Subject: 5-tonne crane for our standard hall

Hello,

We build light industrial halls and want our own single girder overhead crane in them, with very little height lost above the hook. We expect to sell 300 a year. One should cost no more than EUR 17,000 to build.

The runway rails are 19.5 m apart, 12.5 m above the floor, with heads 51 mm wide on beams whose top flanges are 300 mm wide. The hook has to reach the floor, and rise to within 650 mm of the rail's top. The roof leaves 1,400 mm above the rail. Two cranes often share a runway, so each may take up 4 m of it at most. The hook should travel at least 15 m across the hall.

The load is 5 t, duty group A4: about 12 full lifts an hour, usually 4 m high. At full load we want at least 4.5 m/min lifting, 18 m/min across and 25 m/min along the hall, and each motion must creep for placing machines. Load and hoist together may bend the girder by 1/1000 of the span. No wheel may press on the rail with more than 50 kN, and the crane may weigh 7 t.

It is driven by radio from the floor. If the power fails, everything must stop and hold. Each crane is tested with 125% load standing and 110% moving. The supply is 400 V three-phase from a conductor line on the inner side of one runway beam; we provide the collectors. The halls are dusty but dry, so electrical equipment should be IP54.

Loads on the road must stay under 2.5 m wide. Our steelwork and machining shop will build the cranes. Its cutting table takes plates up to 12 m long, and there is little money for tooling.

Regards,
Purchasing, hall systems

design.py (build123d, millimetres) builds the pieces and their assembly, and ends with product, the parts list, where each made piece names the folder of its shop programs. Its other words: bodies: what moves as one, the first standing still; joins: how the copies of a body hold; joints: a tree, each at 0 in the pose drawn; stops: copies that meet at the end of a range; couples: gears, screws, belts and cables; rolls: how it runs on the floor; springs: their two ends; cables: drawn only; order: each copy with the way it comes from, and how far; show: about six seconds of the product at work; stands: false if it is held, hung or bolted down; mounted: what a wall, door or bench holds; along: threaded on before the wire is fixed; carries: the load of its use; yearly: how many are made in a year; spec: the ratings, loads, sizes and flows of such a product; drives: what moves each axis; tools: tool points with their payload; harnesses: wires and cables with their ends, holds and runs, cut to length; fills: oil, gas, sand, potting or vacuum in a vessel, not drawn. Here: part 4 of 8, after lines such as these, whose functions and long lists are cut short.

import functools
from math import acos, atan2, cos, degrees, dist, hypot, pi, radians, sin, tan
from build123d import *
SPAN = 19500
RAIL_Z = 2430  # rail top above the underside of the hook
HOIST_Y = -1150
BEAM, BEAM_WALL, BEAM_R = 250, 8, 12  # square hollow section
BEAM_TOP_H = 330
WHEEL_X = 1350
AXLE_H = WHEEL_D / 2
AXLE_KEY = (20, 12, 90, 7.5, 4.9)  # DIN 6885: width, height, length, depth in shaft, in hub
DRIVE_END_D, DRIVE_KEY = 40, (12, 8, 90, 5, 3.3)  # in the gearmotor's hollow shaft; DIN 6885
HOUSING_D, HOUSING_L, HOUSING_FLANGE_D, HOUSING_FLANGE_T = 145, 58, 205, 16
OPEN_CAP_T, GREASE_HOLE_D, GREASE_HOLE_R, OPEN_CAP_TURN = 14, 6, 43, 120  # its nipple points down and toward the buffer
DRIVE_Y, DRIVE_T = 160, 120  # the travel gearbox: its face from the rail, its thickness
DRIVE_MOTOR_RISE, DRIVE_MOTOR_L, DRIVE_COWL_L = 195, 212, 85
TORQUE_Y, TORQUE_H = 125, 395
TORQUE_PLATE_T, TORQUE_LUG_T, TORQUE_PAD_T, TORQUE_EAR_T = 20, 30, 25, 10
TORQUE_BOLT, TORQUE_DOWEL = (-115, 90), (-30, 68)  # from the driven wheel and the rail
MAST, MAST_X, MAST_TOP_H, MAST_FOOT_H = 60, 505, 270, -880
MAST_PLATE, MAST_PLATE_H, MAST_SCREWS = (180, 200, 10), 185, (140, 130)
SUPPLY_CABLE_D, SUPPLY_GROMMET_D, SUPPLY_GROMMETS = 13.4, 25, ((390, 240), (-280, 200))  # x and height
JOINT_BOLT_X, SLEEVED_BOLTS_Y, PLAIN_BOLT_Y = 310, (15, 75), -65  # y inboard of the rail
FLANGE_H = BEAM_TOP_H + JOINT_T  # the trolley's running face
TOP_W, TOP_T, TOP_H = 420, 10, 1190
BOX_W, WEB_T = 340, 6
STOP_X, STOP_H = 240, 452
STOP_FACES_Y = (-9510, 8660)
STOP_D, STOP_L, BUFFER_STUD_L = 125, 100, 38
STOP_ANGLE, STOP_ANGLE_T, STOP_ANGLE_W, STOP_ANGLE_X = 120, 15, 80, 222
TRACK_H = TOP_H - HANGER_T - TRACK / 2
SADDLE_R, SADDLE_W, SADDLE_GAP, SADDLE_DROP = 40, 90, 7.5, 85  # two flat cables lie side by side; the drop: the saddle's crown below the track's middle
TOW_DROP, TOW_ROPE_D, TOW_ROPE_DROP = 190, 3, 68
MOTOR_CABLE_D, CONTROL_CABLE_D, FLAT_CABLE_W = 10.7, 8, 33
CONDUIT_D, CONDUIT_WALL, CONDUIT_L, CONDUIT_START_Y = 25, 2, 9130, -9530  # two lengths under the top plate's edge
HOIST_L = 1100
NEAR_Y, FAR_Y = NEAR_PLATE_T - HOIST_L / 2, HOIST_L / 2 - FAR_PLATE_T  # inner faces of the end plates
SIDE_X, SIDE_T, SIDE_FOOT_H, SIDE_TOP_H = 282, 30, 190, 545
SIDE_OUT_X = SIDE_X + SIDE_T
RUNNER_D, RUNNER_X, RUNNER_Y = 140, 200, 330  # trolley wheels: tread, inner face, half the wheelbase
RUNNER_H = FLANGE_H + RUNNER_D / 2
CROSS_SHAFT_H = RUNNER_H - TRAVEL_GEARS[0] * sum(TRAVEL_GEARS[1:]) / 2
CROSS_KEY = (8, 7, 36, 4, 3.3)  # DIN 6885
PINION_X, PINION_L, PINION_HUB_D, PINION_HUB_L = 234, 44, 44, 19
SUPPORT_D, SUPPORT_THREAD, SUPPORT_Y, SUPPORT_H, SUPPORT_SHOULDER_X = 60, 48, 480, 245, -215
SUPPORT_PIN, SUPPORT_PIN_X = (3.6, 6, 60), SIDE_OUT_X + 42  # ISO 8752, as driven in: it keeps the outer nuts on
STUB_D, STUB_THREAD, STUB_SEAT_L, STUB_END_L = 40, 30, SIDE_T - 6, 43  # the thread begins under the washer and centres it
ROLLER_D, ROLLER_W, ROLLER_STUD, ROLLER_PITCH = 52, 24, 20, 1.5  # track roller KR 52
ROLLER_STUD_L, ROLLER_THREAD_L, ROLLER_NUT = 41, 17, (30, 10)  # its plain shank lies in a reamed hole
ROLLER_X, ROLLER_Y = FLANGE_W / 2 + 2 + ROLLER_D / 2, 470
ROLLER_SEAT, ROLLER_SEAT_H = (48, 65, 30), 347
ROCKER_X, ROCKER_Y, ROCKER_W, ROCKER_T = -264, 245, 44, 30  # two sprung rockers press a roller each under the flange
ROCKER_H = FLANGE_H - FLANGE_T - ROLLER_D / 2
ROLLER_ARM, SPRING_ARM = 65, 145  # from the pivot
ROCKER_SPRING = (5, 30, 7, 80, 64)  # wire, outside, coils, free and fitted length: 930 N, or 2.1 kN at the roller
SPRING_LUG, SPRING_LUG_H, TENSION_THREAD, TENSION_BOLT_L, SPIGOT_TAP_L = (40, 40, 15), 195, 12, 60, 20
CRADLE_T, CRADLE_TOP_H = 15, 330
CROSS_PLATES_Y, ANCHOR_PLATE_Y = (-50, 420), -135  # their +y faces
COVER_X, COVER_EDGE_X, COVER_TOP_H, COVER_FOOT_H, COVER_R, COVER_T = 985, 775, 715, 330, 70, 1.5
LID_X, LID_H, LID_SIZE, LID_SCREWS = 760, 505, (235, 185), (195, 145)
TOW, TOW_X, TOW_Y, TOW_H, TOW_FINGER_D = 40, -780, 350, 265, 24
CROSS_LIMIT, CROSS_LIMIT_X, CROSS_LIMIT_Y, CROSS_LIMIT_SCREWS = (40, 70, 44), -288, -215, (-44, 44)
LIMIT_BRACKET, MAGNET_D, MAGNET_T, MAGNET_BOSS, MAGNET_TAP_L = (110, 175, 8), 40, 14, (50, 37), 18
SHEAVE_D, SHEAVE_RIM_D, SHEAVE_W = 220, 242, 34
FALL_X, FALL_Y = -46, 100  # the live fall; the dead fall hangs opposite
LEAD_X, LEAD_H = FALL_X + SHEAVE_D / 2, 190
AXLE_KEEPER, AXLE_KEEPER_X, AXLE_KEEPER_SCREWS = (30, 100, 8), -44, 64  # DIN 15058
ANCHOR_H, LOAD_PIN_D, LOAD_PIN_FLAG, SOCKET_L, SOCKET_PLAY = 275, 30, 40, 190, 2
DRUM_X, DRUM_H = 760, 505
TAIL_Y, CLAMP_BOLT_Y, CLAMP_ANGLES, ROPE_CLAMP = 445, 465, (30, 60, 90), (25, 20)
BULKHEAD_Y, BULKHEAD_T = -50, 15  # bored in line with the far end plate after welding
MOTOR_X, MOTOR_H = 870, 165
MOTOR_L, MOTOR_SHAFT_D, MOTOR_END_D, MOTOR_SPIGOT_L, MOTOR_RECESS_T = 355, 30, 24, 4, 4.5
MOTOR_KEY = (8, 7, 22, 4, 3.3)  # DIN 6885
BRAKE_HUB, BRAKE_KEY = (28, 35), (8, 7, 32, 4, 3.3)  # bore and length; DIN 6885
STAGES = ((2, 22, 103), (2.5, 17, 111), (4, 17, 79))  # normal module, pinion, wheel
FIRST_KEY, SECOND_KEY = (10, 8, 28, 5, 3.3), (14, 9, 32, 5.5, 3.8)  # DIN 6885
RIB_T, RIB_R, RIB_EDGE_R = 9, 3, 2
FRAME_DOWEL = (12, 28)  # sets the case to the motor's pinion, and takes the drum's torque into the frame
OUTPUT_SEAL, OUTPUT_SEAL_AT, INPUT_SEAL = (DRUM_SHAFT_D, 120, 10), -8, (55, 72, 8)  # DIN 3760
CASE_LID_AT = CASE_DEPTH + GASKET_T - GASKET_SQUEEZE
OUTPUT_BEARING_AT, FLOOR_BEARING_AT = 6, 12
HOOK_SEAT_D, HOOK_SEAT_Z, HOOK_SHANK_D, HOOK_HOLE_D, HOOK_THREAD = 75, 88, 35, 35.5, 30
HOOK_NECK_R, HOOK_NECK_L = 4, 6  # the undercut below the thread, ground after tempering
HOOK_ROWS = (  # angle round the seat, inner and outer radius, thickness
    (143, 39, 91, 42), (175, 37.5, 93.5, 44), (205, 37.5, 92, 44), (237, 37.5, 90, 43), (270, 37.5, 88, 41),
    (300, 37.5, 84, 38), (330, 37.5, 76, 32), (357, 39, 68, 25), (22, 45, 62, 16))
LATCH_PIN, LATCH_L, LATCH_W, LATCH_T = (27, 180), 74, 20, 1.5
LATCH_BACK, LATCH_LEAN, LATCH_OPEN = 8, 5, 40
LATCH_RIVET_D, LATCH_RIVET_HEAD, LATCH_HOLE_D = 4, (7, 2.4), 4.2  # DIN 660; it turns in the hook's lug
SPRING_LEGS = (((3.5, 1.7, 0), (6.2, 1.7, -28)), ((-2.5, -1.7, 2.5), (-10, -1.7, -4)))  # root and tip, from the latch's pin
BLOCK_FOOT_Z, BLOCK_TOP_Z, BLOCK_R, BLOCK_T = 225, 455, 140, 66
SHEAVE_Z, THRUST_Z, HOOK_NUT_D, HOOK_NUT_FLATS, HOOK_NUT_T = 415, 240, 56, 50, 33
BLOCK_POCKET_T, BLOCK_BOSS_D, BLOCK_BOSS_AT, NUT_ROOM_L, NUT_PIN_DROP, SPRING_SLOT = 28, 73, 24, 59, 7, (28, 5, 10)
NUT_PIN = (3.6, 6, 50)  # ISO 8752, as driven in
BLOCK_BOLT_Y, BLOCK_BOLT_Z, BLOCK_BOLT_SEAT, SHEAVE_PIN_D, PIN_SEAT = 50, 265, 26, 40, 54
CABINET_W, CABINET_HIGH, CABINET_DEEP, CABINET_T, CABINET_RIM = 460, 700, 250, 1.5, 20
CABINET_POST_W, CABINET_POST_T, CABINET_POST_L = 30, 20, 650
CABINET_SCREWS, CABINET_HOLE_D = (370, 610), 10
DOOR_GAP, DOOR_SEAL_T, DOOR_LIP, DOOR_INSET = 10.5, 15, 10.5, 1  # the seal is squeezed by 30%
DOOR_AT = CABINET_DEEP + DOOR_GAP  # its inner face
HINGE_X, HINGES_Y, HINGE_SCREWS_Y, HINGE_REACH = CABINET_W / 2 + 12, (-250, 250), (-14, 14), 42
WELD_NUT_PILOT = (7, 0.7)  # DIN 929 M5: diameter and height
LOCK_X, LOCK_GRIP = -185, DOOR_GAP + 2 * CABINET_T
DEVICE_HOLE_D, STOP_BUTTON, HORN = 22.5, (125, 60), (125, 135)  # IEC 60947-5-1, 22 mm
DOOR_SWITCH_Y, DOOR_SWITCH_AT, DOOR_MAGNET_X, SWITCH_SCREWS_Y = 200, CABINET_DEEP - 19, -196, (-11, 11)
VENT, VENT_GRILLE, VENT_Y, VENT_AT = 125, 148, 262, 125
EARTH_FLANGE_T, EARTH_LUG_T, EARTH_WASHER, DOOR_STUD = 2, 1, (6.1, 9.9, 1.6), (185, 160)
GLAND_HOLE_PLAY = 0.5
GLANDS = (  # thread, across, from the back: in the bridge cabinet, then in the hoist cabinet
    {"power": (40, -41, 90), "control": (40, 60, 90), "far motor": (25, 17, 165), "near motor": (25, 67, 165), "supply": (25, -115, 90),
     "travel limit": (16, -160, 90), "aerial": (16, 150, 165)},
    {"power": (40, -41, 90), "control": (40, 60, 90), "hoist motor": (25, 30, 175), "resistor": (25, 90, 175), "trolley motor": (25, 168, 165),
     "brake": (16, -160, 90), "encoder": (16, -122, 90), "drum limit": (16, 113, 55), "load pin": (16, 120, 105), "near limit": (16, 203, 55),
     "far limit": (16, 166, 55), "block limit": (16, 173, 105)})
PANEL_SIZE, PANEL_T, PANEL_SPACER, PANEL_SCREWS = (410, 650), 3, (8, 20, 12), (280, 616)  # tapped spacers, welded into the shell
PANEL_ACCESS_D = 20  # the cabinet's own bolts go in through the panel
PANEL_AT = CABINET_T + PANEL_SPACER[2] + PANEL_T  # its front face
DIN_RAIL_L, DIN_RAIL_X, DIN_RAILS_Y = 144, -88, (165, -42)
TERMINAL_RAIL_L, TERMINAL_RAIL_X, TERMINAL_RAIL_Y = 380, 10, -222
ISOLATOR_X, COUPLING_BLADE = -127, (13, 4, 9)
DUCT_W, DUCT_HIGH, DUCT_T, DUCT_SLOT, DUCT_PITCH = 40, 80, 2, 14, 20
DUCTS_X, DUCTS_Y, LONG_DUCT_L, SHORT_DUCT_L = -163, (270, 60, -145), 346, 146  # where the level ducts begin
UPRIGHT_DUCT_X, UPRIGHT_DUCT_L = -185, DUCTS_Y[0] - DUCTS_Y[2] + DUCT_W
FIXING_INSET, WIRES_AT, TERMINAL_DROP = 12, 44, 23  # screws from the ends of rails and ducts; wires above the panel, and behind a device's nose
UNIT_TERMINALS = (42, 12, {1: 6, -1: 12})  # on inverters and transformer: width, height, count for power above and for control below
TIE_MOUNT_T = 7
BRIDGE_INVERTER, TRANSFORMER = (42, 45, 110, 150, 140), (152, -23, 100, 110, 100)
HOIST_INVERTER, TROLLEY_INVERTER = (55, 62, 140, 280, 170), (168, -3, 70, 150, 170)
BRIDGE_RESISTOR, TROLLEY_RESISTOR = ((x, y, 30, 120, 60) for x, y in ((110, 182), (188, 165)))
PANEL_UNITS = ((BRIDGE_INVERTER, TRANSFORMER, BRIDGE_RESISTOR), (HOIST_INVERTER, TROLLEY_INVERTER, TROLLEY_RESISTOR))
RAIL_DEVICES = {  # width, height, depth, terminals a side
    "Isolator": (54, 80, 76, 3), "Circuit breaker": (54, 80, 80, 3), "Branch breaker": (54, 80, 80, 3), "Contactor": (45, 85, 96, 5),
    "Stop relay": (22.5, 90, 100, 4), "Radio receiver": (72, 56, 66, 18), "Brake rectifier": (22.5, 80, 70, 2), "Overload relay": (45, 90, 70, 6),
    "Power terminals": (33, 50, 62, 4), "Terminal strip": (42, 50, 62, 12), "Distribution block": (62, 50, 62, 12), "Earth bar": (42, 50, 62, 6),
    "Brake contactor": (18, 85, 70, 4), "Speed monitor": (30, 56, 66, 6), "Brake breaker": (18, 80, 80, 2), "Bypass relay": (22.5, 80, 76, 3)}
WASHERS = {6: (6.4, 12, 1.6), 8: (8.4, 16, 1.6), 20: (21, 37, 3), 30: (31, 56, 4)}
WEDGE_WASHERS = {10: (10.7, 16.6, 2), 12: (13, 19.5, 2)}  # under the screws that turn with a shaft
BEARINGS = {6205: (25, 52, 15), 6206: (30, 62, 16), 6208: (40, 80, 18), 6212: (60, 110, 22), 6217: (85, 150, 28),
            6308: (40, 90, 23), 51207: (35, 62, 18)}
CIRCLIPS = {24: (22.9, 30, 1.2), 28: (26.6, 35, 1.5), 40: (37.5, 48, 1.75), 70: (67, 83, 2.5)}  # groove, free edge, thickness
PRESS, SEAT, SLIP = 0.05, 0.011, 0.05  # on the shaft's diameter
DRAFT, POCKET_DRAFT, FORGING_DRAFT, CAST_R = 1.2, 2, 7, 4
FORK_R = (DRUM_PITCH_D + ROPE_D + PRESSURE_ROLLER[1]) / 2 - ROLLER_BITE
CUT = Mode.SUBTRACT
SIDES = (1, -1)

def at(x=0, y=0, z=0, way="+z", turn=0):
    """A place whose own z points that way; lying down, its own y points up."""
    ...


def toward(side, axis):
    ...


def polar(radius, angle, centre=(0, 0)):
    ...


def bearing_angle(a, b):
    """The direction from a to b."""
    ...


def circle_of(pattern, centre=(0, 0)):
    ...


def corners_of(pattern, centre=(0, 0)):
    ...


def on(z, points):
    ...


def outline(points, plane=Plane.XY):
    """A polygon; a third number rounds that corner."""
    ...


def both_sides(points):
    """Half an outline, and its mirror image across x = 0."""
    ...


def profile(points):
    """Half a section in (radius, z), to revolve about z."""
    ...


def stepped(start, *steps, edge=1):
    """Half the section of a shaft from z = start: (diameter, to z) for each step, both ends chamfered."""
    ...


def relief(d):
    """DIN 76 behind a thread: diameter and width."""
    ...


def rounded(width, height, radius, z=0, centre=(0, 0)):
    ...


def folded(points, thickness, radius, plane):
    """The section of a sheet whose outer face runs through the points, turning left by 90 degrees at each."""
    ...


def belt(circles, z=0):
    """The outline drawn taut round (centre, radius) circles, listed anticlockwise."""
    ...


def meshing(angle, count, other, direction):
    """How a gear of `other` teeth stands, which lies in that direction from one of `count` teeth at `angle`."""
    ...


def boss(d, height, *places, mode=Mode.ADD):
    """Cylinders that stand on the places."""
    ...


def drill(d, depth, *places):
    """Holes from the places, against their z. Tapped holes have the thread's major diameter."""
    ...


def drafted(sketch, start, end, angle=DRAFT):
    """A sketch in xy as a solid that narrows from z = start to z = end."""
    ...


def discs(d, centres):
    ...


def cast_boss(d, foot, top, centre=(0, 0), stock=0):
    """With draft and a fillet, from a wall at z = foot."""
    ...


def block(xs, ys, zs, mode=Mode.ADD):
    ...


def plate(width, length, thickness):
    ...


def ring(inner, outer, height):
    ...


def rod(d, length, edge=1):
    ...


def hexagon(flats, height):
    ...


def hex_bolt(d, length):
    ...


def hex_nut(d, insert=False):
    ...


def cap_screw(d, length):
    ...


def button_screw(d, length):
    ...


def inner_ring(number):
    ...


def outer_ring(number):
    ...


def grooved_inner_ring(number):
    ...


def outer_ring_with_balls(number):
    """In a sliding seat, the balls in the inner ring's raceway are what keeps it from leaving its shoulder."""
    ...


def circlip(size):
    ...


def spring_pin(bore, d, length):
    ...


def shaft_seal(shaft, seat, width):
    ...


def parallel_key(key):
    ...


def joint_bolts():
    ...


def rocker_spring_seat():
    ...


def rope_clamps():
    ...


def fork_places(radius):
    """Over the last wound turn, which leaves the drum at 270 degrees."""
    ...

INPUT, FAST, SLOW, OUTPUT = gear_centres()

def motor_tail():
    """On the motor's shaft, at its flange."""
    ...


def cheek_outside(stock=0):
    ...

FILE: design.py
def cheek_casting(stock=0):
    """Parted at the joint face; the stock lies on that and on the bearing's boss."""
    pocket = discs(SHEAVE_RIM_D + 4 + 2 * (BLOCK_POCKET_T + 4) * tan(radians(POCKET_DRAFT)), [(0, SHEAVE_Z)])  # keeps the rope in its groove
    with BuildPart() as part:
        add(cheek_outside(stock))
        for room in (pocket, rounded(3 * BLOCK_R, 100, 5, centre=(0, SHEAVE_Z))):
            with BuildPart(mode=Mode.PRIVATE) as core:
                add(drafted(room, -4, BLOCK_POCKET_T, POCKET_DRAFT))
                fillet(core.edges().group_by(Axis.Z)[-1], RIB_R)
            add(Plane.YZ * core.part, mode=CUT)
        with BuildPart(mode=Mode.PRIVATE) as pad:
            cast_boss(BLOCK_BOSS_D, BLOCK_POCKET_T, BLOCK_BOSS_AT, (0, SHEAVE_Z), stock)
        add(Plane.YZ * pad.part)
    return part.part


def cheek_holes():
    """Diameter, the seat's diameter and its height over the joint face, and the places."""
    return [(SHEAVE_PIN_D, 60, PIN_SEAT, [at(BLOCK_T, 0, SHEAVE_Z, "+x")]),
            (13.5, 28, BLOCK_BOLT_SEAT, [at(BLOCK_T, s * BLOCK_BOLT_Y, BLOCK_BOLT_Z, "+x") for s in SIDES])]


def make_block_cheek():
    with BuildPart() as part:
        add(cheek_casting())
        boss(HOOK_HOLE_D, THRUST_Z - BLOCK_FOOT_Z, (0, 0, BLOCK_FOOT_Z), mode=CUT)
        boss(BEARINGS[51207][1], NUT_ROOM_L, (0, 0, THRUST_Z), mode=CUT)
        for d, seat_d, seat, places in cheek_holes():
            drill(d, BLOCK_T, *places)
            drill(seat_d, BLOCK_T - seat, *places)
    return part.part


def make_sheave_pin():
    groove, _, clip = CIRCLIPS[SHEAVE_PIN_D]
    journal, seat, shoulder, end = (SHEAVE_PIN_D - SLIP) / 2, (BEARINGS[6212][0] + SEAT) / 2, BLOCK_BOSS_AT - 1, PIN_SEAT + 6
    half = [(0, end), (journal - 1, end), (journal, end - 1), (journal, PIN_SEAT + clip + 0.1), (groove / 2, PIN_SEAT + clip + 0.1), (groove / 2, PIN_SEAT),
            (journal, PIN_SEAT), (journal, shoulder), (seat - 1, shoulder), (seat, shoulder - 2)]
    with BuildPart() as part:
        revolve(profile([*half, *((r, -z) for r, z in half[::-1])]), Axis.Z)
    return part.part


def hook_body():
    """What stays as forged, parted at y = 0."""
    seat = (0, HOOK_SEAT_Z)
    sections = [((18, 199), (-18, 199), 36), ((15, 175), (-22, 184), 36), ((-2, 144), (-45, 167), 39),
                *((polar(inner, angle, seat), polar(outer, angle, seat), thick) for angle, inner, outer, thick in HOOK_ROWS),
                (polar(52, 32, seat), polar(59, 32, seat), 7)]
    with BuildPart() as part:
        for inner, outer, thick in sections:
            across = Vector(outer[0] - inner[0], 0, outer[1] - inner[1])
            with BuildSketch(Plane(Vector(inner[0], 0, inner[1]) + across / 2, across, across.cross(Vector(0, 1, 0)))):
                Ellipse(across.length / 2 + 0.01, thick / 2)
        loft()
        lug = belt([((8, LATCH_PIN[1] + 2), 10), (LATCH_PIN, 6)])
        add([Plane.XZ * drafted(lug, 0, s * (LATCH_W / 2 - LATCH_T - 0.2), FORGING_DRAFT) for s in SIDES])
    return part.part


def hook_shank():
    """From its top down to the body."""
    nut, neck, collar = THRUST_Z + BEARINGS[51207][2], relief(HOOK_THREAD)[0] / 2, BLOCK_FOOT_Z - 1
    crest, seat, top, shoulder = HOOK_THREAD / 2, (HOOK_SHANK_D + SEAT) / 2, nut + HOOK_NUT_T, nut - HOOK_NECK_R
    ramp = shoulder + HOOK_NECK_L
    return [(crest - 2, top), (crest, top - 2), (crest, ramp + crest - neck), (neck, ramp, HOOK_NECK_R), (neck, shoulder, HOOK_NECK_R), (seat, shoulder),
            (seat, collar, 0.8), (21, collar), (21, collar - 8), (18.5, collar - 11), (18.5, 199), (13, 196)]


def spring_slot_place():
    return at(LATCH_PIN[0] - SPRING_SLOT[2], 0, LATCH_PIN[1], "+x", 90)


def make_hook():
    shank = hook_shank()
    with BuildPart() as part:
        add(hook_body())
        revolve(profile([(0, shank[0][1]), *shank, (0, shank[-1][1])]), Axis.Z)
        with BuildSketch(Plane(spring_slot_place())):
            SlotOverall(*SPRING_SLOT[:2])
        extrude(amount=2 * SPRING_SLOT[2], mode=CUT)
        drill(LATCH_HOLE_D, LATCH_W, at(LATCH_PIN[0], LATCH_W / 2, LATCH_PIN[1], "+y"))
        drill(NUT_PIN[1], HOOK_THREAD, at(0, HOOK_THREAD / 2, shank[0][1] - NUT_PIN_DROP, "+y"))
    return part.part


def make_hook_nut():
    with BuildPart() as part:
        add(rod(HOOK_NUT_D, HOOK_NUT_T))
        add(plate(HOOK_NUT_FLATS, HOOK_NUT_D + 2, HOOK_NUT_T), mode=Mode.INTERSECT)
        Hole(HOOK_THREAD / 2)
        drill(NUT_PIN[1], HOOK_NUT_D, at(0, HOOK_NUT_D / 2, HOOK_NUT_T - NUT_PIN_DROP, "+y"))
    return part.part

def make_thrust_housing_washer():
    return ring(BEARINGS[51207][0] + 2, BEARINGS[51207][1], BEARINGS[51207][2] / 2)


def make_thrust_shaft_washer():
    return ring(BEARINGS[51207][0], BEARINGS[51207][1] - 0.6, BEARINGS[51207][2] / 2)


def latch_cheek():
    """From the ear round the pin down to the latch's end."""
    return [(LATCH_BACK - 4, 0), (LATCH_BACK - 4, 6, 2), (-6, 6, 5), (-6, -6), (1, -30), (1, -LATCH_L)]


def make_hook_latch():
    # a channel that hangs from its pin, the y axis
    half = LATCH_W / 2
    with BuildPart() as part:
        extrude(folded([(-6, -half), (LATCH_BACK, -half), (LATCH_BACK, half), (-6, half)], LATCH_T, LATCH_T, Plane.XY.offset(-LATCH_L)), LATCH_L + 6)
        extrude(outline([*latch_cheek(), (LATCH_BACK, -LATCH_L), (LATCH_BACK, 0)], Plane.XZ), half, both=True, mode=Mode.INTERSECT)
        drill(LATCH_RIVET_D, LATCH_W, at(0, half, 0, "+y"))
    return part.part


def make_latch_rivet():
    d, height = LATCH_RIVET_HEAD
    head = [(0, height), (d / 2, height, height - 0.1), (d / 2, 0), (LATCH_RIVET_D / 2, 0)]
    with BuildPart() as part:
        revolve(profile([*head, *((r, -LATCH_W - z, *corner) for r, z, *corner in head[::-1])]), Axis.Z)
    return part.part


def make_latch_spring():
    # wire of 1 mm; four coils in the lug's slot, wound up by 25 degrees: one leg presses on the latch, one on the slot's floor
    with BuildPart() as part:
        add(at(0, -2.3, 0, "+y") * ring(6, 8, 4.6))
        for root, tip in SPRING_LEGS:
            boss(1, dist(root, tip), Location(Plane(root, z_dir=Vector(tip) - Vector(root))))
    return part.part


# ================================================================ cabinets (z from the back, y up)
def make_cabinet_post():
    with BuildPart() as part:
        add(plate(CABINET_POST_W, CABINET_POST_L, CABINET_POST_T))
        drill(8, CABINET_POST_T, *[(0, s * CABINET_SCREWS[1] / 2, CABINET_POST_T) for s in SIDES])
    return part.part


def shell_section():
    return both_sides([(CABINET_RIM - CABINET_W / 2, CABINET_DEEP), (-CABINET_W / 2, CABINET_DEEP), (-CABINET_W / 2, 0)])


def vents():
    """The fan blows in low on the lock's side; the air leaves high on the hinges' side."""
    return [at(s * CABINET_W / 2, s * VENT_Y, VENT_AT, toward(s, "x"), 90) for s in (-1, 1)]


def door_switch_screws():
    return [at(-CABINET_W / 2, DOOR_SWITCH_Y + y, DOOR_SWITCH_AT, "-x") for y in SWITCH_SCREWS_Y]


def door_magnet_screws():
    return [at(DOOR_MAGNET_X, DOOR_SWITCH_Y + y, DOOR_AT + CABINET_T) for y in SWITCH_SCREWS_Y]


def make_cabinet_shell():
    with BuildPart() as part:
        extrude(folded(shell_section(), CABINET_T, CABINET_T, Plane.XZ), CABINET_HIGH / 2, both=True)
        drill(CABINET_HOLE_D, CABINET_T, *on(CABINET_T, corners_of(CABINET_SCREWS)))
        drill(WELD_NUT_PILOT[0], CABINET_T, *shell_hinge_screws())
        drill(5.5, CABINET_T, *door_switch_screws())
        for vent in vents():
            extrude(vent * rounded(VENT, VENT, 2), -CABINET_T, mode=CUT)
    return part.part


def shell_hinge_screws():
    return [at(CABINET_W / 2 - CABINET_T, y + step, DOOR_AT - HINGE_REACH, "-x") for y in HINGES_Y for step in HINGE_SCREWS_Y]


def door_hinge_screws():
    return [at(HINGE_X - HINGE_REACH, y + step, DOOR_AT, "-z") for y in HINGES_Y for step in HINGE_SCREWS_Y]


def make_cabinet_roof():
    # lies inside the shell, its outer face on y = 0
    half = CABINET_W / 2
    with BuildPart() as part:
        extrude(folded([(0, CABINET_T), (0, CABINET_DEEP), (-CABINET_RIM, CABINET_DEEP)], CABINET_T, CABINET_T, Plane.YZ), half - CABINET_RIM, both=True)
        extrude(outline(both_sides([(half - CABINET_T, CABINET_T, 2), (half - CABINET_T, CABINET_DEEP - 2 * CABINET_T - 1)]), Plane.XZ), CABINET_T)
    return part.part


def cabinet_floor(glands):
    with BuildPart() as part:
        add(make_cabinet_roof())
        for size, x, z in glands.values():
            drill(size + GLAND_HOLE_PLAY, CABINET_T, at(-x, 0, z, "+y"))
    return part.part


def make_bridge_cabinet_floor():
    return cabinet_floor(GLANDS[0])


def make_hoist_cabinet_floor():
    return cabinet_floor(GLANDS[1])


def make_hoist_cabinet_door():
    u, v = (size / 2 - DOOR_INSET for size in (CABINET_W, CABINET_HIGH))
    face = DOOR_AT + CABINET_T
    with BuildPart() as part:
        for half, other, plane in ((u, v, Plane.XZ), (v, u, Plane.YZ)):
            extrude(folded(both_sides([(half, face - DOOR_LIP), (half, face)]), CABINET_T, CABINET_T, plane), other - 2 * CABINET_T - 1, both=True)
        drill(5.5, CABINET_T, *door_hinge_screws(), *door_magnet_screws())
        drill(DEVICE_HOLE_D, CABINET_T, (LOCK_X, 0, face))
    return part.part


def door_devices():
    """Isolator handle, stop button and horn."""
    return on(DOOR_AT + CABINET_T, [(ISOLATOR_X, DIN_RAILS_Y[0]), STOP_BUTTON, HORN])


def make_bridge_cabinet_door():
    with BuildPart() as part:
        add(make_hoist_cabinet_door())
        drill(DEVICE_HOLE_D, CABINET_T, *door_devices())
    return part.part


def make_door_seal():
    with BuildPart() as part:
        extrude(rounded(CABINET_W - 9, CABINET_HIGH - 9, 12), DOOR_SEAL_T)
        extrude(rounded(CABINET_W - 39, CABINET_HIGH - 39, 4), DOOR_SEAL_T, mode=CUT)
    return part.part


def filter_frame(depth):
    """Snaps into the wall; the filter mat lies behind its louvres."""
    half = VENT / 2 - 0.2
    with BuildPart() as part:
        extrude(rounded(VENT_GRILLE, VENT_GRILLE, 6), 6)
        extrude(rounded(2 * half, 2 * half, 3), -depth)
        extrude(outline(both_sides([(half + 0.8, -CABINET_T), (half, -CABINET_T - 6)]), Plane.XZ), 20, both=True)
        extrude(rounded(VENT - 5, VENT - 5, 2, 3), -depth - 3, mode=CUT)
        with BuildSketch():
            with GridLocations(0, 12, 1, 10):
                Rectangle(VENT - 9, 8)
        extrude(amount=6, mode=CUT)
    return part.part


def make_outlet_filter():
    return filter_frame(20)


def make_filter_fan():
    with BuildPart() as part:
        add(filter_frame(50))
        with BuildSketch(Plane.XY.offset(-50)):
            Rectangle(VENT - 4, VENT - 4)
            for radius in (56, 46, 36):  # finger guard
                Circle(radius, mode=CUT)
                Circle(radius - 8)
            with PolarLocations(0, 2, angular_range=180):
                Rectangle(VENT - 4, 3)
        extrude(amount=3)
        boss(50, 28, (0, 0, -50))
    return part.part


def make_door_switch():
    with BuildPart() as part:
        extrude(rounded(36, 26, 2), 40)
        drill(5, 9, *[at(y, 0, 0, "-z") for y in SWITCH_SCREWS_Y])
    return part.part


def make_door_magnet():
    with BuildPart() as part:
        extrude(rounded(16, 36, 2), -13)
        drill(5, 9, *[(0, y, 0) for y in SWITCH_SCREWS_Y])
    return part.part


def make_isolator_plate():
    with BuildPart() as part:
        extrude(rounded(66, 66, 6), 8)
        boss(22, 10, (0, 0, -10))
        Hole(8.1)
    return part.part


def make_isolator_handle():
    with BuildPart() as part:
        revolve(stepped(-13, (16, 8), (48, 16)), Axis.Z)
        extrude(rounded(14, 64, 5, 16), 18)
        drill(8, 14, at(7, -22, 25, "+x"))  # for a padlock
        block((-8, 8), (-COUPLING_BLADE[1] / 2 - SLIP, COUPLING_BLADE[1] / 2 + SLIP), (-13, -2), CUT)
    return part.part


def make_isolator_shaft():
    nose, blade = RAIL_DEVICES["Isolator"][2], DOOR_AT - PANEL_AT - 4 - COUPLING_BLADE[2]
    with BuildPart() as part:
        boss(14, 24, (0, 0, nose - 20))
        block((-3, 3), (-3, 3), (nose, blade))
        add(Pos(0, 0, blade) * plate(*COUPLING_BLADE))
    return part.part


def make_stop_button():
    with BuildPart() as part:
        revolve(stepped(-40, (20, -14), (22, 0), (60, 2), (29, 12)), Axis.Z)
        drill(16.2, 14, (0, 0, 12))
    return part.part


def make_stop_button_head():
    with BuildPart() as part:
        revolve(profile([(0, 3), (8, 3), (8, 17), (20, 17), (20, 30, 8), (0, 30)]), Axis.Z)
    return part.part


def make_horn():
    with BuildPart() as part:
        revolve(stepped(-40, (20, -14), (22, 0), (60, 32), edge=2), Axis.Z)
        drill(6, 4, *on(32, circle_of((32, range(0, 360, 60)))))
    return part.part


def make_aerial():
    with BuildPart() as part:
        revolve(stepped(-10, (16, 0), (14, 30), (8, 110)), Axis.Z)
        add(hexagon(21, 6))
    return part.part


def make_tie_mount():
    with BuildPart() as part:
        extrude(rounded(19, 19, 2), 2)
        block((-5, 5), (-5, 5), (2, TIE_MOUNT_T))
        block((-2.5, 2.5), (-5, 5), (2, TIE_MOUNT_T - 2), CUT)
    return part.part


def make_earth_stud():
    with BuildPart() as part:
        revolve(stepped(0, (13, EARTH_FLANGE_T), (6, 14), edge=0.5), Axis.Z)
    return part.part


def duct_slots(length):
    return [13 + DUCT_PITCH * k for k in range(int(length - 6) // DUCT_PITCH)]


def duct(length):
    """Along x from 0; its cover catches in the grooves near the top."""
    half, top = DUCT_W / 2, DUCT_HIGH
    wall = [(half, 0), (half, top - 6), (half - 0.7, top - 6), (half - 0.7, top - 3), (half, top - 3), (half, top), (half - DUCT_T, top), (half - DUCT_T, DUCT_T)]
    with BuildPart() as part:
        extrude(outline(both_sides(wall), Plane.YZ), length)
        with Locations(*[(x, 0, top) for x in duct_slots(length)]):
            Box(DUCT_SLOT, DUCT_W, 2 * (top - 12), mode=CUT)
        drill(5.5, DUCT_T, *on(DUCT_T, fixings(0, length)))
    return part.part


def duct_cover(length):
    half = DUCT_W / 2
    with BuildPart() as part:
        extrude(outline(both_sides([(half + 1.5, 1.5), (half + 1.5, -5.5), (half, -5.5), (half - 0.5, -3), (half, -3), (half, 0)]), Plane.YZ), length)
    return part.part


def make_long_duct():
    return duct(LONG_DUCT_L)


def make_short_duct():
    return duct(SHORT_DUCT_L)


def make_upright_duct():
    with BuildPart() as part:
        add(duct(UPRIGHT_DUCT_L))
        for y in DUCTS_Y:  # fingers broken out where the level ducts meet it
            block((y - DUCTS_Y[2], y - DUCTS_Y[2] + DUCT_W), (-DUCT_W, 0), (12, DUCT_HIGH), CUT)
    return part.part


def make_long_duct_cover():
    return duct_cover(LONG_DUCT_L)


def make_short_duct_cover():
    return duct_cover(SHORT_DUCT_L)


def make_upright_duct_cover():
    return duct_cover(UPRIGHT_DUCT_L)


def make_hinge_fixed_leaf():
    wall = CABINET_W / 2 - HINGE_X
    with BuildPart() as part:
        block((wall, 4), (-25, 25), (-HINGE_REACH - 8, -20))
        for s in SIDES:
            block((-4, 4), (s * 12.2, s * 25), (-20, 0))
            boss(12, 12.8, at(0, s * 12.2, 0, toward(s, "y")))
        boss(6, 50, at(0, -25, 0, "+y"))
        drill(5.5, 4 - wall, *[at(4, y, -HINGE_REACH, "+x") for y in HINGE_SCREWS_Y])
    return part.part


def make_hinge_door_leaf():
    with BuildPart() as part:
        block((-HINGE_REACH - 8, -14), (-25, 25), (CABINET_T, 11))
        block((-14, 0), (-12, 12), (CABINET_T, 5.5))
        boss(12, 24, at(0, -12, 0, "+y"))
        boss(6.1, 24, at(0, -12, 0, "+y"), mode=CUT)
        drill(5, 8, *[at(-HINGE_REACH, y, CABINET_T, "-z") for y in HINGE_SCREWS_Y])
    return part.part


def make_lock_housing():
    with BuildPart() as part:
        revolve(stepped(0.1 - LOCK_GRIP, (22, 0), (28, 4)), Axis.Z)
        Hole(7.05)
    return part.part


def make_lock_spindle():
    with BuildPart() as part:
        boss(14, LOCK_GRIP + 3, (0, 0, -LOCK_GRIP))
        block((-4, 4), (-4, 4), (-LOCK_GRIP - 4, -LOCK_GRIP))
        block((-1, 1), (-7, 7), (0, 3), CUT)
        drill(5, 12, at(z=-LOCK_GRIP - 4, way="-z"))
    return part.part


def make_lock_cam():
    with BuildPart() as part:
        extrude(rounded(46, 18, 6, centre=(-13, 0)), -4)
        extrude(outline(both_sides([(9, 0), (21, -7), (19, -10), (9, -4)]), Plane.YZ.offset(-36)), 16)  # ramps that draw the door onto its seal
        block((-4, 4), (-4, 4), (-4, 0), CUT)
    return part.part


def make_panel_spacer():
    return ring(*PANEL_SPACER)


def unit_screws(unit):
    return corners_of((unit[2] - 16, unit[3] - 12), unit[:2])


def fixings(start, end):
    return [(start + FIXING_INSET, 0), (end - FIXING_INSET, 0)]


def rails():
    """The middle and length of each rail on a panel."""
    return [*((at(DIN_RAIL_X, y), DIN_RAIL_L) for y in DIN_RAILS_Y), (at(TERMINAL_RAIL_X, TERMINAL_RAIL_Y), TERMINAL_RAIL_L)]


def ducts():
    """The start and length of each duct on a panel: top, middle, bottom, upright."""
    return [*((at(DUCTS_X, y), length) for y, length in zip(DUCTS_Y, (LONG_DUCT_L, SHORT_DUCT_L, LONG_DUCT_L))),
            (at(UPRIGHT_DUCT_X, DUCTS_Y[2] - DUCT_W / 2, turn=90), UPRIGHT_DUCT_L)]


def rail_screws():
    return [place * screw for place, length in rails() for screw in on(0, fixings(-length / 2, length / 2))]


def duct_screws():
    return [place * screw for place, length in ducts() for screw in on(0, fixings(0, length))]


def panel_holes(*units):
    return [*(screw for unit in units for screw in on(0, unit_screws(unit))), *rail_screws(), *duct_screws()]


def panel(*units):
    with BuildPart() as part:
        extrude(rounded(*PANEL_SIZE, 6), -PANEL_T)
        drill(9, PANEL_T, *on(0, corners_of(PANEL_SCREWS)))
        drill(PANEL_ACCESS_D, PANEL_T, *on(0, corners_of(CABINET_SCREWS)))
        drill(5, PANEL_T, *panel_holes(*units))
    return part.part


def make_bridge_panel():
    return panel(*PANEL_UNITS[0])


def make_hoist_panel():
    return panel(*PANEL_UNITS[1])


def top_hat_rail(length):
    # EN 60715, 35 x 7.5
    with BuildPart() as part:
        extrude(outline(both_sides([(13.5, 0), (13.5, 6.5), (17.5, 6.5), (17.5, 7.5), (12.5, 7.5), (12.5, 1)]), Plane.YZ), length / 2, both=True)
        drill(5.5, 1, *on(1, fixings(-length / 2, length / 2)))
    return part.part


def make_din_rail():
    return top_hat_rail(DIN_RAIL_L)


def make_terminal_rail():
    return top_hat_rail(TERMINAL_RAIL_L)


def unit_foot(unit):
    with BuildPart() as part:
        add(plate(unit[2], unit[3], 3))
        drill(5.5, 3, *on(3, unit_screws((0, 0, *unit[2:]))))
    return part.part


def unit_terminals(side, height):
    width, high, _ = UNIT_TERMINALS
    block((-width / 2, width / 2), (side * (height / 2 - high - 1), side * height / 2), (WIRES_AT - 10, WIRES_AT + 8))


def inverter(unit):
    width, height, depth = unit[2:]
    with BuildPart() as part:
        add(unit_foot(unit))
        extrude(rounded(width, height - 26, 4), depth - 4)
        for side in SIDES:
            unit_terminals(side, height)
        extrude(rounded(54, 56, 4, depth - 4, (0, height / 2 - 52)), 4)
        block((-width / 2 + 6, width / 2 - 6), (-height / 2, 38 - height / 2), (depth - 50, depth), CUT)  # the motor's terminals
    return part.part


def make_travel_resistor():
    width, height, depth = BRIDGE_RESISTOR[2:]
    with BuildPart() as part:
        add(unit_foot(BRIDGE_RESISTOR))
        add(plate(width, height - 26, depth))
        with Locations(*[(s * width / 2, 0, z) for s in SIDES for z in range(12, depth, 8)]):
            Box(4, height, 4, mode=CUT)  # ribbed
    return part.part


def make_control_transformer():
    width, height, depth = TRANSFORMER[2:]
    with BuildPart() as part:
        add(unit_foot(TRANSFORMER))
        add(plate(width - 4, 46, depth - 16))
        extrude(rounded(62, height - 26, 8, 20), 48)
        unit_terminals(-1, height)
        extrude(rounded(70, 22, 2, depth - 16), 16)  # fuses
    return part.part


def rail_device(name):
    """Clips on a rail; a row of terminals above and below its nose."""
    width, height, depth, poles = RAIL_DEVICES[name]
    with BuildPart() as part:
        block((-width / 2, width / 2), (-height / 2, height / 2), (3, depth - 18))
        block((-width / 2, width / 2), (-height / 4, height / 4), (depth - 18, depth))
        block((-width / 2, width / 2), (-17.5, 17.5), (3, 7.5), CUT)
        drill(min(6, 0.6 * width / poles), 6, *[((k + 0.5) * width / poles - width / 2, s * 0.38 * height, depth - 18) for k in range(poles) for s in SIDES])
    return part.part


def gland(size, thickness, width=0):
    """For a round cable, or a flat one of that width."""
    half = size / 2
    with BuildPart() as part:
        revolve(profile([(0, -10), (half, -10), (half, 8), (half + 2.4, 8), (half + 2.4, 30, 5), (0, 30)]), Axis.Z)
        add(hexagon(size + 5, 6))
        with BuildSketch(Plane.XY.offset(30)):
            SlotOverall(width, thickness) if width else Circle(thickness / 2)
        extrude(amount=-40, mode=CUT)
    return part.part


def thin_nut(d, flats, height):
    with BuildPart() as part:
        add(hexagon(flats, height))
        Hole(d / 2)
    return part.part


# ================================================================ fasteners, bearings, seals and switchgear
def make_stop_bolt():
    return hex_bolt(12, 30)


def make_buffer_nut():
    return hex_nut(12, insert=True)


def make_bridge_buffer_nut():
    return hex_nut(16, insert=True)


def make_wheel_key():
    return parallel_key(AXLE_KEY)


def make_drive_key():
    return parallel_key(DRIVE_KEY)


def make_axle_bearing_inner():
    return inner_ring(6212)


def make_axle_bearing_outer():
    return outer_ring(6212)


def make_housing_screw():
    return cap_screw(10, 25)


def make_cap_screw():
    return cap_screw(8, 20)


def make_axle_end_bolt():
    return hex_bolt(12, 30)


def make_locking_washer():
    return ring(*WEDGE_WASHERS[12])


def make_torque_pin():
    return hex_bolt(16, 130)


def make_torque_nut():
    return hex_nut(16, insert=True)


def make_torque_dowel():
    return rod(16, 28, 1.6)


def make_torque_plate_bolt():
    return hex_bolt(20, 55)


def make_long_joint_bolt():
    return hex_bolt(20, 160)


def make_short_joint_bolt():
    return hex_bolt(20, 80)


def make_joint_washer():
    return ring(*WASHERS[20])


def make_joint_nut():
    return hex_nut(20)


def make_collector_bolt():
    return hex_bolt(8, 20)


def make_arm_screw():
    return cap_screw(10, 16)


def make_hanger_screw():
    return cap_screw(8, 12)


def make_tow_nut():
    return hex_nut(16, insert=True)


def make_tow_bolt():
    return hex_bolt(10, 30)


def make_rocker_washer():
    return ring(*WASHERS[20])


def make_roller_nut():
    return thin_nut(ROLLER_STUD, *ROLLER_NUT)


def make_spigot_screw():
    return cap_screw(TENSION_THREAD, 16)


def make_tension_bolt():
    return hex_bolt(TENSION_THREAD, TENSION_BOLT_L)


def make_tension_nut():
    return hex_nut(TENSION_THREAD)


def make_support_nut():
    return hex_nut(48)


def make_support_pin():
    return spring_pin(*SUPPORT_PIN)


def make_trolley_bearing_inner():
    return inner_ring(6208)


def make_trolley_bearing_outer():
    return outer_ring(6208)


def make_stub_circlip():
    return circlip(40)


def make_stub_washer():
    return ring(*WASHERS[30])


def make_stub_nut():
    return hex_nut(STUB_THREAD, insert=True)


def make_cross_shaft_key():
    return parallel_key(CROSS_KEY)


def make_cross_bearing_inner():
    return inner_ring(6205)


def make_cross_bearing_outer():
    return outer_ring(6205)


def make_gearmotor_bolt():
    return hex_bolt(8, 25)


def make_cross_shaft_screw():
    return cap_screw(10, 25)


def make_cross_shaft_washer():
    return ring(*WEDGE_WASHERS[10])


def make_cover_screw():
    return button_screw(6, 12)


def make_rope_clamp_bolt():
    return hex_bolt(12, 35)


def make_drum_bearing_inner():
    return inner_ring(6212)


def make_drum_bearing_outer():
    return outer_ring(6212)


def make_drum_housing_bolt():
    return hex_bolt(10, 30)


def make_limit_switch_screw():
    return cap_screw(6, 16)


def make_cross_limit_screw():
    return cap_screw(6, 16)


def make_magnet_screw():
    return cap_screw(8, 20)


def make_block_limit_screw():
    return cap_screw(5, 25)


def make_paddle_screw():
    return cap_screw(5, 10)


def make_guide_bar_bolt():
    return hex_bolt(10, 35)


def make_guide_screw():
    return cap_screw(6, 65)


def make_guide_washer():
    return ring(*WASHERS[6])


def make_guide_nut():
    return hex_nut(6, insert=True)


def make_resistor_bolt():
    return hex_bolt(12, 30)


def make_output_seal():
    return shaft_seal(*OUTPUT_SEAL)


def make_input_seal():
    return shaft_seal(*INPUT_SEAL)


def make_output_bearing_inner():
    return inner_ring(6217)


def make_output_bearing_outer():
    return outer_ring(6217)


def make_retainer_screw():
    # its low head stays 2.7 clear of the output gear
    return button_screw(6, 16)


def make_output_gear_circlip():
    return circlip(70)


def make_second_gear_key():
    return parallel_key(SECOND_KEY)


def make_slow_bearing_inner():
    return grooved_inner_ring(6308)


def make_slow_bearing_outer():
    return outer_ring_with_balls(6308)


def make_first_gear_key():
    return parallel_key(FIRST_KEY)


def make_fast_bearing_inner():
    return grooved_inner_ring(6206)


def make_fast_bearing_outer():
    return outer_ring_with_balls(6206)


def make_motor_key():
    return parallel_key(MOTOR_KEY)


def make_motor_pinion_circlip():
    return circlip(24)


def make_case_dowel():
    return rod(10, 24, 1)


def make_frame_dowel():
    return rod(*FRAME_DOWEL, 1.2)


def make_case_screw():
    return cap_screw(8, 25)


def make_case_bolt():
    return cap_screw(12, 180)


def make_lid_screw():
    return cap_screw(12, 40)


def make_motor_bolt():
    return hex_bolt(12, 30)


def make_brake_screw():
    return cap_screw(8, 100)


def make_brake_key():
    return parallel_key(BRAKE_KEY)


def make_brake_circlip():
    return circlip(BRAKE_HUB[0])


def make_encoder_screw():
    return cap_screw(5, 10)


def make_fan_key():
    return parallel_key(MOTOR_KEY)


def make_fan_circlip():
    return circlip(MOTOR_END_D)


def make_cowl_screw():
    return button_screw(6, 12)


def make_keeper_bolt():
    return hex_bolt(10, 20)


def make_block_bolt():
    return cap_screw(12, 70)


def make_block_nut():
    return hex_nut(12, insert=True)


def make_sheave_bearing_inner():
    return inner_ring(6212)


def make_sheave_bearing_outer():
    return outer_ring(6212)


def make_sheave_circlip():
    return circlip(SHEAVE_PIN_D)


def make_hook_nut_pin():
    return spring_pin(*NUT_PIN)


def make_door_screw():
    return button_screw(5, 8)


def make_hinge_screw():
    return cap_screw(5, 25)


def make_hinge_nut():
    d, height = WELD_NUT_PILOT
    with BuildPart() as part:
        add(hexagon(10, 4))
        boss(d, height, (0, 0, -height))
        Hole(5 / 2)
    return part.part


def make_lock_nut():
    return thin_nut(22, 27, 5)


def make_cam_screw():
    return button_screw(5, 8)


def make_flat_cable_gland():
    return gland(40, SADDLE_GAP, FLAT_CABLE_W)


def make_round_cable_gland():
    return gland(25, MOTOR_CABLE_D + 0.3)


def make_supply_gland():
    return gland(25, SUPPLY_CABLE_D + 0.3)


def make_small_gland():
    return gland(16, CONTROL_CABLE_D + 0.3)


def make_large_gland_nut():
    return thin_nut(40, 46, 6)


def make_gland_nut():
    return thin_nut(25, 32, 6)


def make_small_gland_nut():
    return thin_nut(16, 22, 5)


def make_device_nut():
    return thin_nut(22, 27, 5)


def make_earth_washer():
    return ring(*EARTH_WASHER)


def make_earth_nut():
    return hex_nut(6)


def make_switch_screw():
    return button_screw(5, 8)


def make_duct_screw():
    return button_screw(5, 8)


def make_clip_screw():
    return hex_bolt(6, 12)


def make_jack_screw():
    return hex_bolt(6, 45)


def make_supply_box_screw():
    return cap_screw(5, 10)


def make_travel_limit_screw():
    return cap_screw(6, 16)


def make_panel_screw():
    return cap_screw(8, 12)


def make_cabinet_washer():
    return ring(*WASHERS[8])


def make_cabinet_bolt():
    return cap_screw(8, 20)


def make_rail_screw():
    return button_screw(5, 8)


def make_bridge_inverter():
    return inverter(BRIDGE_INVERTER)


def make_hoist_inverter():
    return inverter(HOIST_INVERTER)


def make_trolley_inverter():
    return inverter(TROLLEY_INVERTER)


def make_unit_screw():
    return cap_screw(5, 10)


def make_isolator():
    with BuildPart() as part:
        add(rail_device("Isolator"))
        drill(14.2, 20, (0, 0, RAIL_DEVICES["Isolator"][2]))
    return part.part


def make_circuit_breaker():
    return rail_device("Circuit breaker")


def make_branch_breaker():
    return rail_device("Branch breaker")


def make_contactor():
    return rail_device("Contactor")


def make_brake_contactor():
    return rail_device("Brake contactor")


def make_speed_monitor():
    return rail_device("Speed monitor")


def make_brake_breaker():
    return rail_device("Brake breaker")


def make_bypass_relay():
    return rail_device("Bypass relay")


def make_stop_relay():
    return rail_device("Stop relay")


def make_radio_receiver():
    return rail_device("Radio receiver")


def make_brake_rectifier():
    return rail_device("Brake rectifier")


def make_overload_relay():
    return rail_device("Overload relay")


def make_power_terminals():
    return rail_device("Power terminals")


def make_terminal_strip():
    return rail_device("Terminal strip")


def make_distribution_block():
    return rail_device("Distribution block")


def make_earth_bar():
    return rail_device("Earth bar")


# ================================================================ where the copies stand
def each(frames, *places):
    return [frame * place for frame in frames for place in places]


def up(frames, z):
    return each(frames, Pos(0, 0, z))


def gland_seats(*uses):
    return [frame * at(x, -CABINET_HIGH / 2, z, "-y") for frame, glands in zip(CABINETS, GLANDS) for use, (_, x, z) in glands.items() if use in uses]


def behind_wall(frames):
    return each(frames, at(z=-CABINET_T, way="-z"))


def clipped(k, rail, *xs):
    """On a rail of the k-th panel."""
    return [PANELS[k - 1] * Pos(x, rails()[rail][0].position.Y) for x in xs]


CRANE = Pos(0, 0, RAIL_Z)
ENDS = [CRANE * at(y=-SPAN / 2), CRANE * at(y=SPAN / 2, turn=180)]  # near, far
WHEELS = [frame * at(end * s * WHEEL_X, 0, AXLE_H, "+y") for end in SIDES for frame, s in zip(ENDS, SIDES)]  # the driven two first
HOUSINGS = each(WHEELS, Pos(0, 0, BEAM / 2), Rot(0, 180, 0) * Pos(0, 0, BEAM / 2))  # inboard, outboard
CAPS = up(HOUSINGS, HOUSING_FLANGE_T)
OPEN_CAPS = [cap * Rot(0, 0, s * OPEN_CAP_TURN) for cap, s in zip(CAPS[::2], SIDES)]
CLOSED_CAPS, AXLE_BOLT_SEATS = [CAPS[1], *CAPS[3:]], up(WHEELS[:2], DRIVE_Y + DRIVE_T + 8)
BRIDGE_MOTORS = [wheel * at(0, DRIVE_MOTOR_RISE, DRIVE_Y + DRIVE_T, turn=turn) for wheel, turn in zip(WHEELS, (180, 0))]
TORQUE_BOLTS, TORQUE_DOWELS = ([frame * Pos(s * (WHEEL_X + x), y, BEAM_TOP_H) for frame, s in zip(ENDS, SIDES)] for x, y in (TORQUE_BOLT, TORQUE_DOWEL))
TORQUE_PINS = [CRANE * at(WHEEL_X, s * (TORQUE_Y - SPAN / 2), TORQUE_H, "+x") for s in SIDES]
TORQUE_GRIP = TORQUE_LUG_T / 2 + TORQUE_PAD_T + TORQUE_EAR_T
SLEEVED_BOLTS = each(ENDS, *[Pos(s * JOINT_BOLT_X, y, BEAM_TOP_H) for s in SIDES for y in SLEEVED_BOLTS_Y])
PLAIN_BOLTS = each(ENDS, *[Pos(s * JOINT_BOLT_X, PLAIN_BOLT_Y, BEAM_TOP_H) for s in SIDES])
BEAM_BOLTS = [*TORQUE_BOLTS, *each(ENDS, *on(BEAM_TOP_H, joint_bolts()))]
STOPS = [CRANE * at(s * STOP_X, y + end * STOP_L, STOP_H, toward(-end, "y")) for y, end in zip(STOP_FACES_Y, (-1, 1)) for s in SIDES]
RIGHT_STOPS, LEFT_STOPS = ([CRANE * at(hand * end * STOP_ANGLE_X, y + end * STOP_L, FLANGE_H, toward(end, "x"))
                            for y, end in zip(STOP_FACES_Y, (-1, 1))] for hand in SIDES)
CONDUIT = CRANE * at(-(BOX_W + CONDUIT_D) / 2, CONDUIT_START_Y, TOP_H - TOP_T - CONDUIT_D / 2, "+y")
COLLECTOR = CRANE * at(MAST_X, (SPAN - BEAM) / 2, MAST_PLATE_H, "-y")

HOIST = CRANE * Pos(0, HOIST_Y, 0)
RUNNERS = [HOIST * at(s * RUNNER_X, y, RUNNER_H, toward(s, "x")) for y in (-RUNNER_Y, RUNNER_Y) for s in SIDES]  # the geared two first
GUIDE_ROLLERS = [HOIST * at(s * ROLLER_X, y, ROLLER_SEAT_H) for s in SIDES for y in (-ROLLER_Y, ROLLER_Y)]
ROCKERS = [HOIST * at(ROCKER_X, s * ROCKER_Y, ROCKER_H, toward(-s, "x")) for s in SIDES]
ROCKER_PIVOTS, UNDER_ROLLERS = ([HOIST * at(ROCKER_X + ROCKER_T / 2, s * (ROCKER_Y - arm), ROCKER_H, "+x") for s in SIDES] for arm in (0, ROLLER_ARM))
SPRING_PLATES = each(ROCKERS, rocker_spring_seat() * at(z=ROCKER_SPRING[4], way="-z"))
SPRING_LUGS = [HOIST * at(-SIDE_X, s * (ROCKER_Y - SPRING_ARM), SPRING_LUG_H) for s in SIDES]
SUPPORTS = [HOIST * at(0, s * SUPPORT_Y, SUPPORT_H, "+x") for s in SIDES]
CROSS_SHAFT = HOIST * at(0, -RUNNER_Y, CROSS_SHAFT_H, "+x")

PINIONS = [CROSS_SHAFT * at(z=s * PINION_X, way=toward(s, "z")) for s in SIDES]
TROLLEY_DRIVE = HOIST * at(-SIDE_OUT_X, -RUNNER_Y, CROSS_SHAFT_H, "-x")
COVER = HOIST * Pos(COVER_X, 0, COVER_TOP_H)
LID = HOIST * at(LID_X, -HOIST_L / 2, LID_H, "-y")
TOW_ARM = HOIST * at(-SIDE_OUT_X, TOW_Y, TOW_H, "-x")
TOW_FINGER = HOIST * at(TOW_X - TOW / 2, TOW_Y, TRACK_H - TOW_DROP, "-x")
DRUM = HOIST * at(DRUM_X, 0, DRUM_H, "+y")
DRUM_END = HOIST * at(DRUM_X, BULKHEAD_Y - BULKHEAD_T, DRUM_H, "-y")
CLAMP_BOLT_SEATS = each([DRUM], *up(rope_clamps(), ROPE_CLAMP[1]))
GUIDE = DRUM * Pos(0, 0, FALL_Y)
FORKS = each([GUIDE], *fork_places(FORK_R))
CASE = DRUM * Pos(0, 0, HOIST_L / 2)
RETAINER = CASE * Pos(0, 0, OUTPUT_BEARING_AT + BEARINGS[6217][2])
SLOW_TURN = meshing(0, STAGES[2][2], STAGES[2][1], bearing_angle(OUTPUT, SLOW))
FAST_TURN = meshing(SLOW_TURN, STAGES[1][2], STAGES[1][1], bearing_angle(SLOW, FAST))
INPUT_TURN = meshing(FAST_TURN, STAGES[0][2], STAGES[0][1], bearing_angle(FAST, INPUT))
SLOW_SHAFT, FAST_SHAFT, MOTOR_SHAFT = CASE * at(*SLOW, turn=SLOW_TURN), CASE * at(*FAST, turn=FAST_TURN), CASE * at(*INPUT, turn=INPUT_TURN)
GEAR_SEATS = (Pos(0, 0, FLOOR_BEARING_AT), Pos(0, 0, CASE_LID_AT))
MOTOR, MOTOR_TAIL = HOIST * at(MOTOR_X, FAR_Y, MOTOR_H, "-y"), MOTOR_SHAFT * motor_tail()
LEAD = HOIST * at(LEAD_X, 0, LEAD_H, "+y")
LEAD_SHEAVE = LEAD * Pos(0, 0, FALL_Y)
LEAD_SIDES = each([LEAD_SHEAVE], at(), at(way="-z"))
KEEPER = LEAD * Pos(-AXLE_KEEPER_X, 0, CROSS_PLATES_Y[1])
LOAD_PIN = HOIST * at(-FALL_X, ANCHOR_PLATE_Y - CRADLE_T, ANCHOR_H, "-y")
SOCKET = HOIST * at(-FALL_X, -FALL_Y, ANCHOR_H, "-y")
LIMIT_POST = HOIST * at(CROSS_LIMIT_X - LIMIT_BRACKET[2], CROSS_LIMIT_Y, SIDE_TOP_H, "+x")
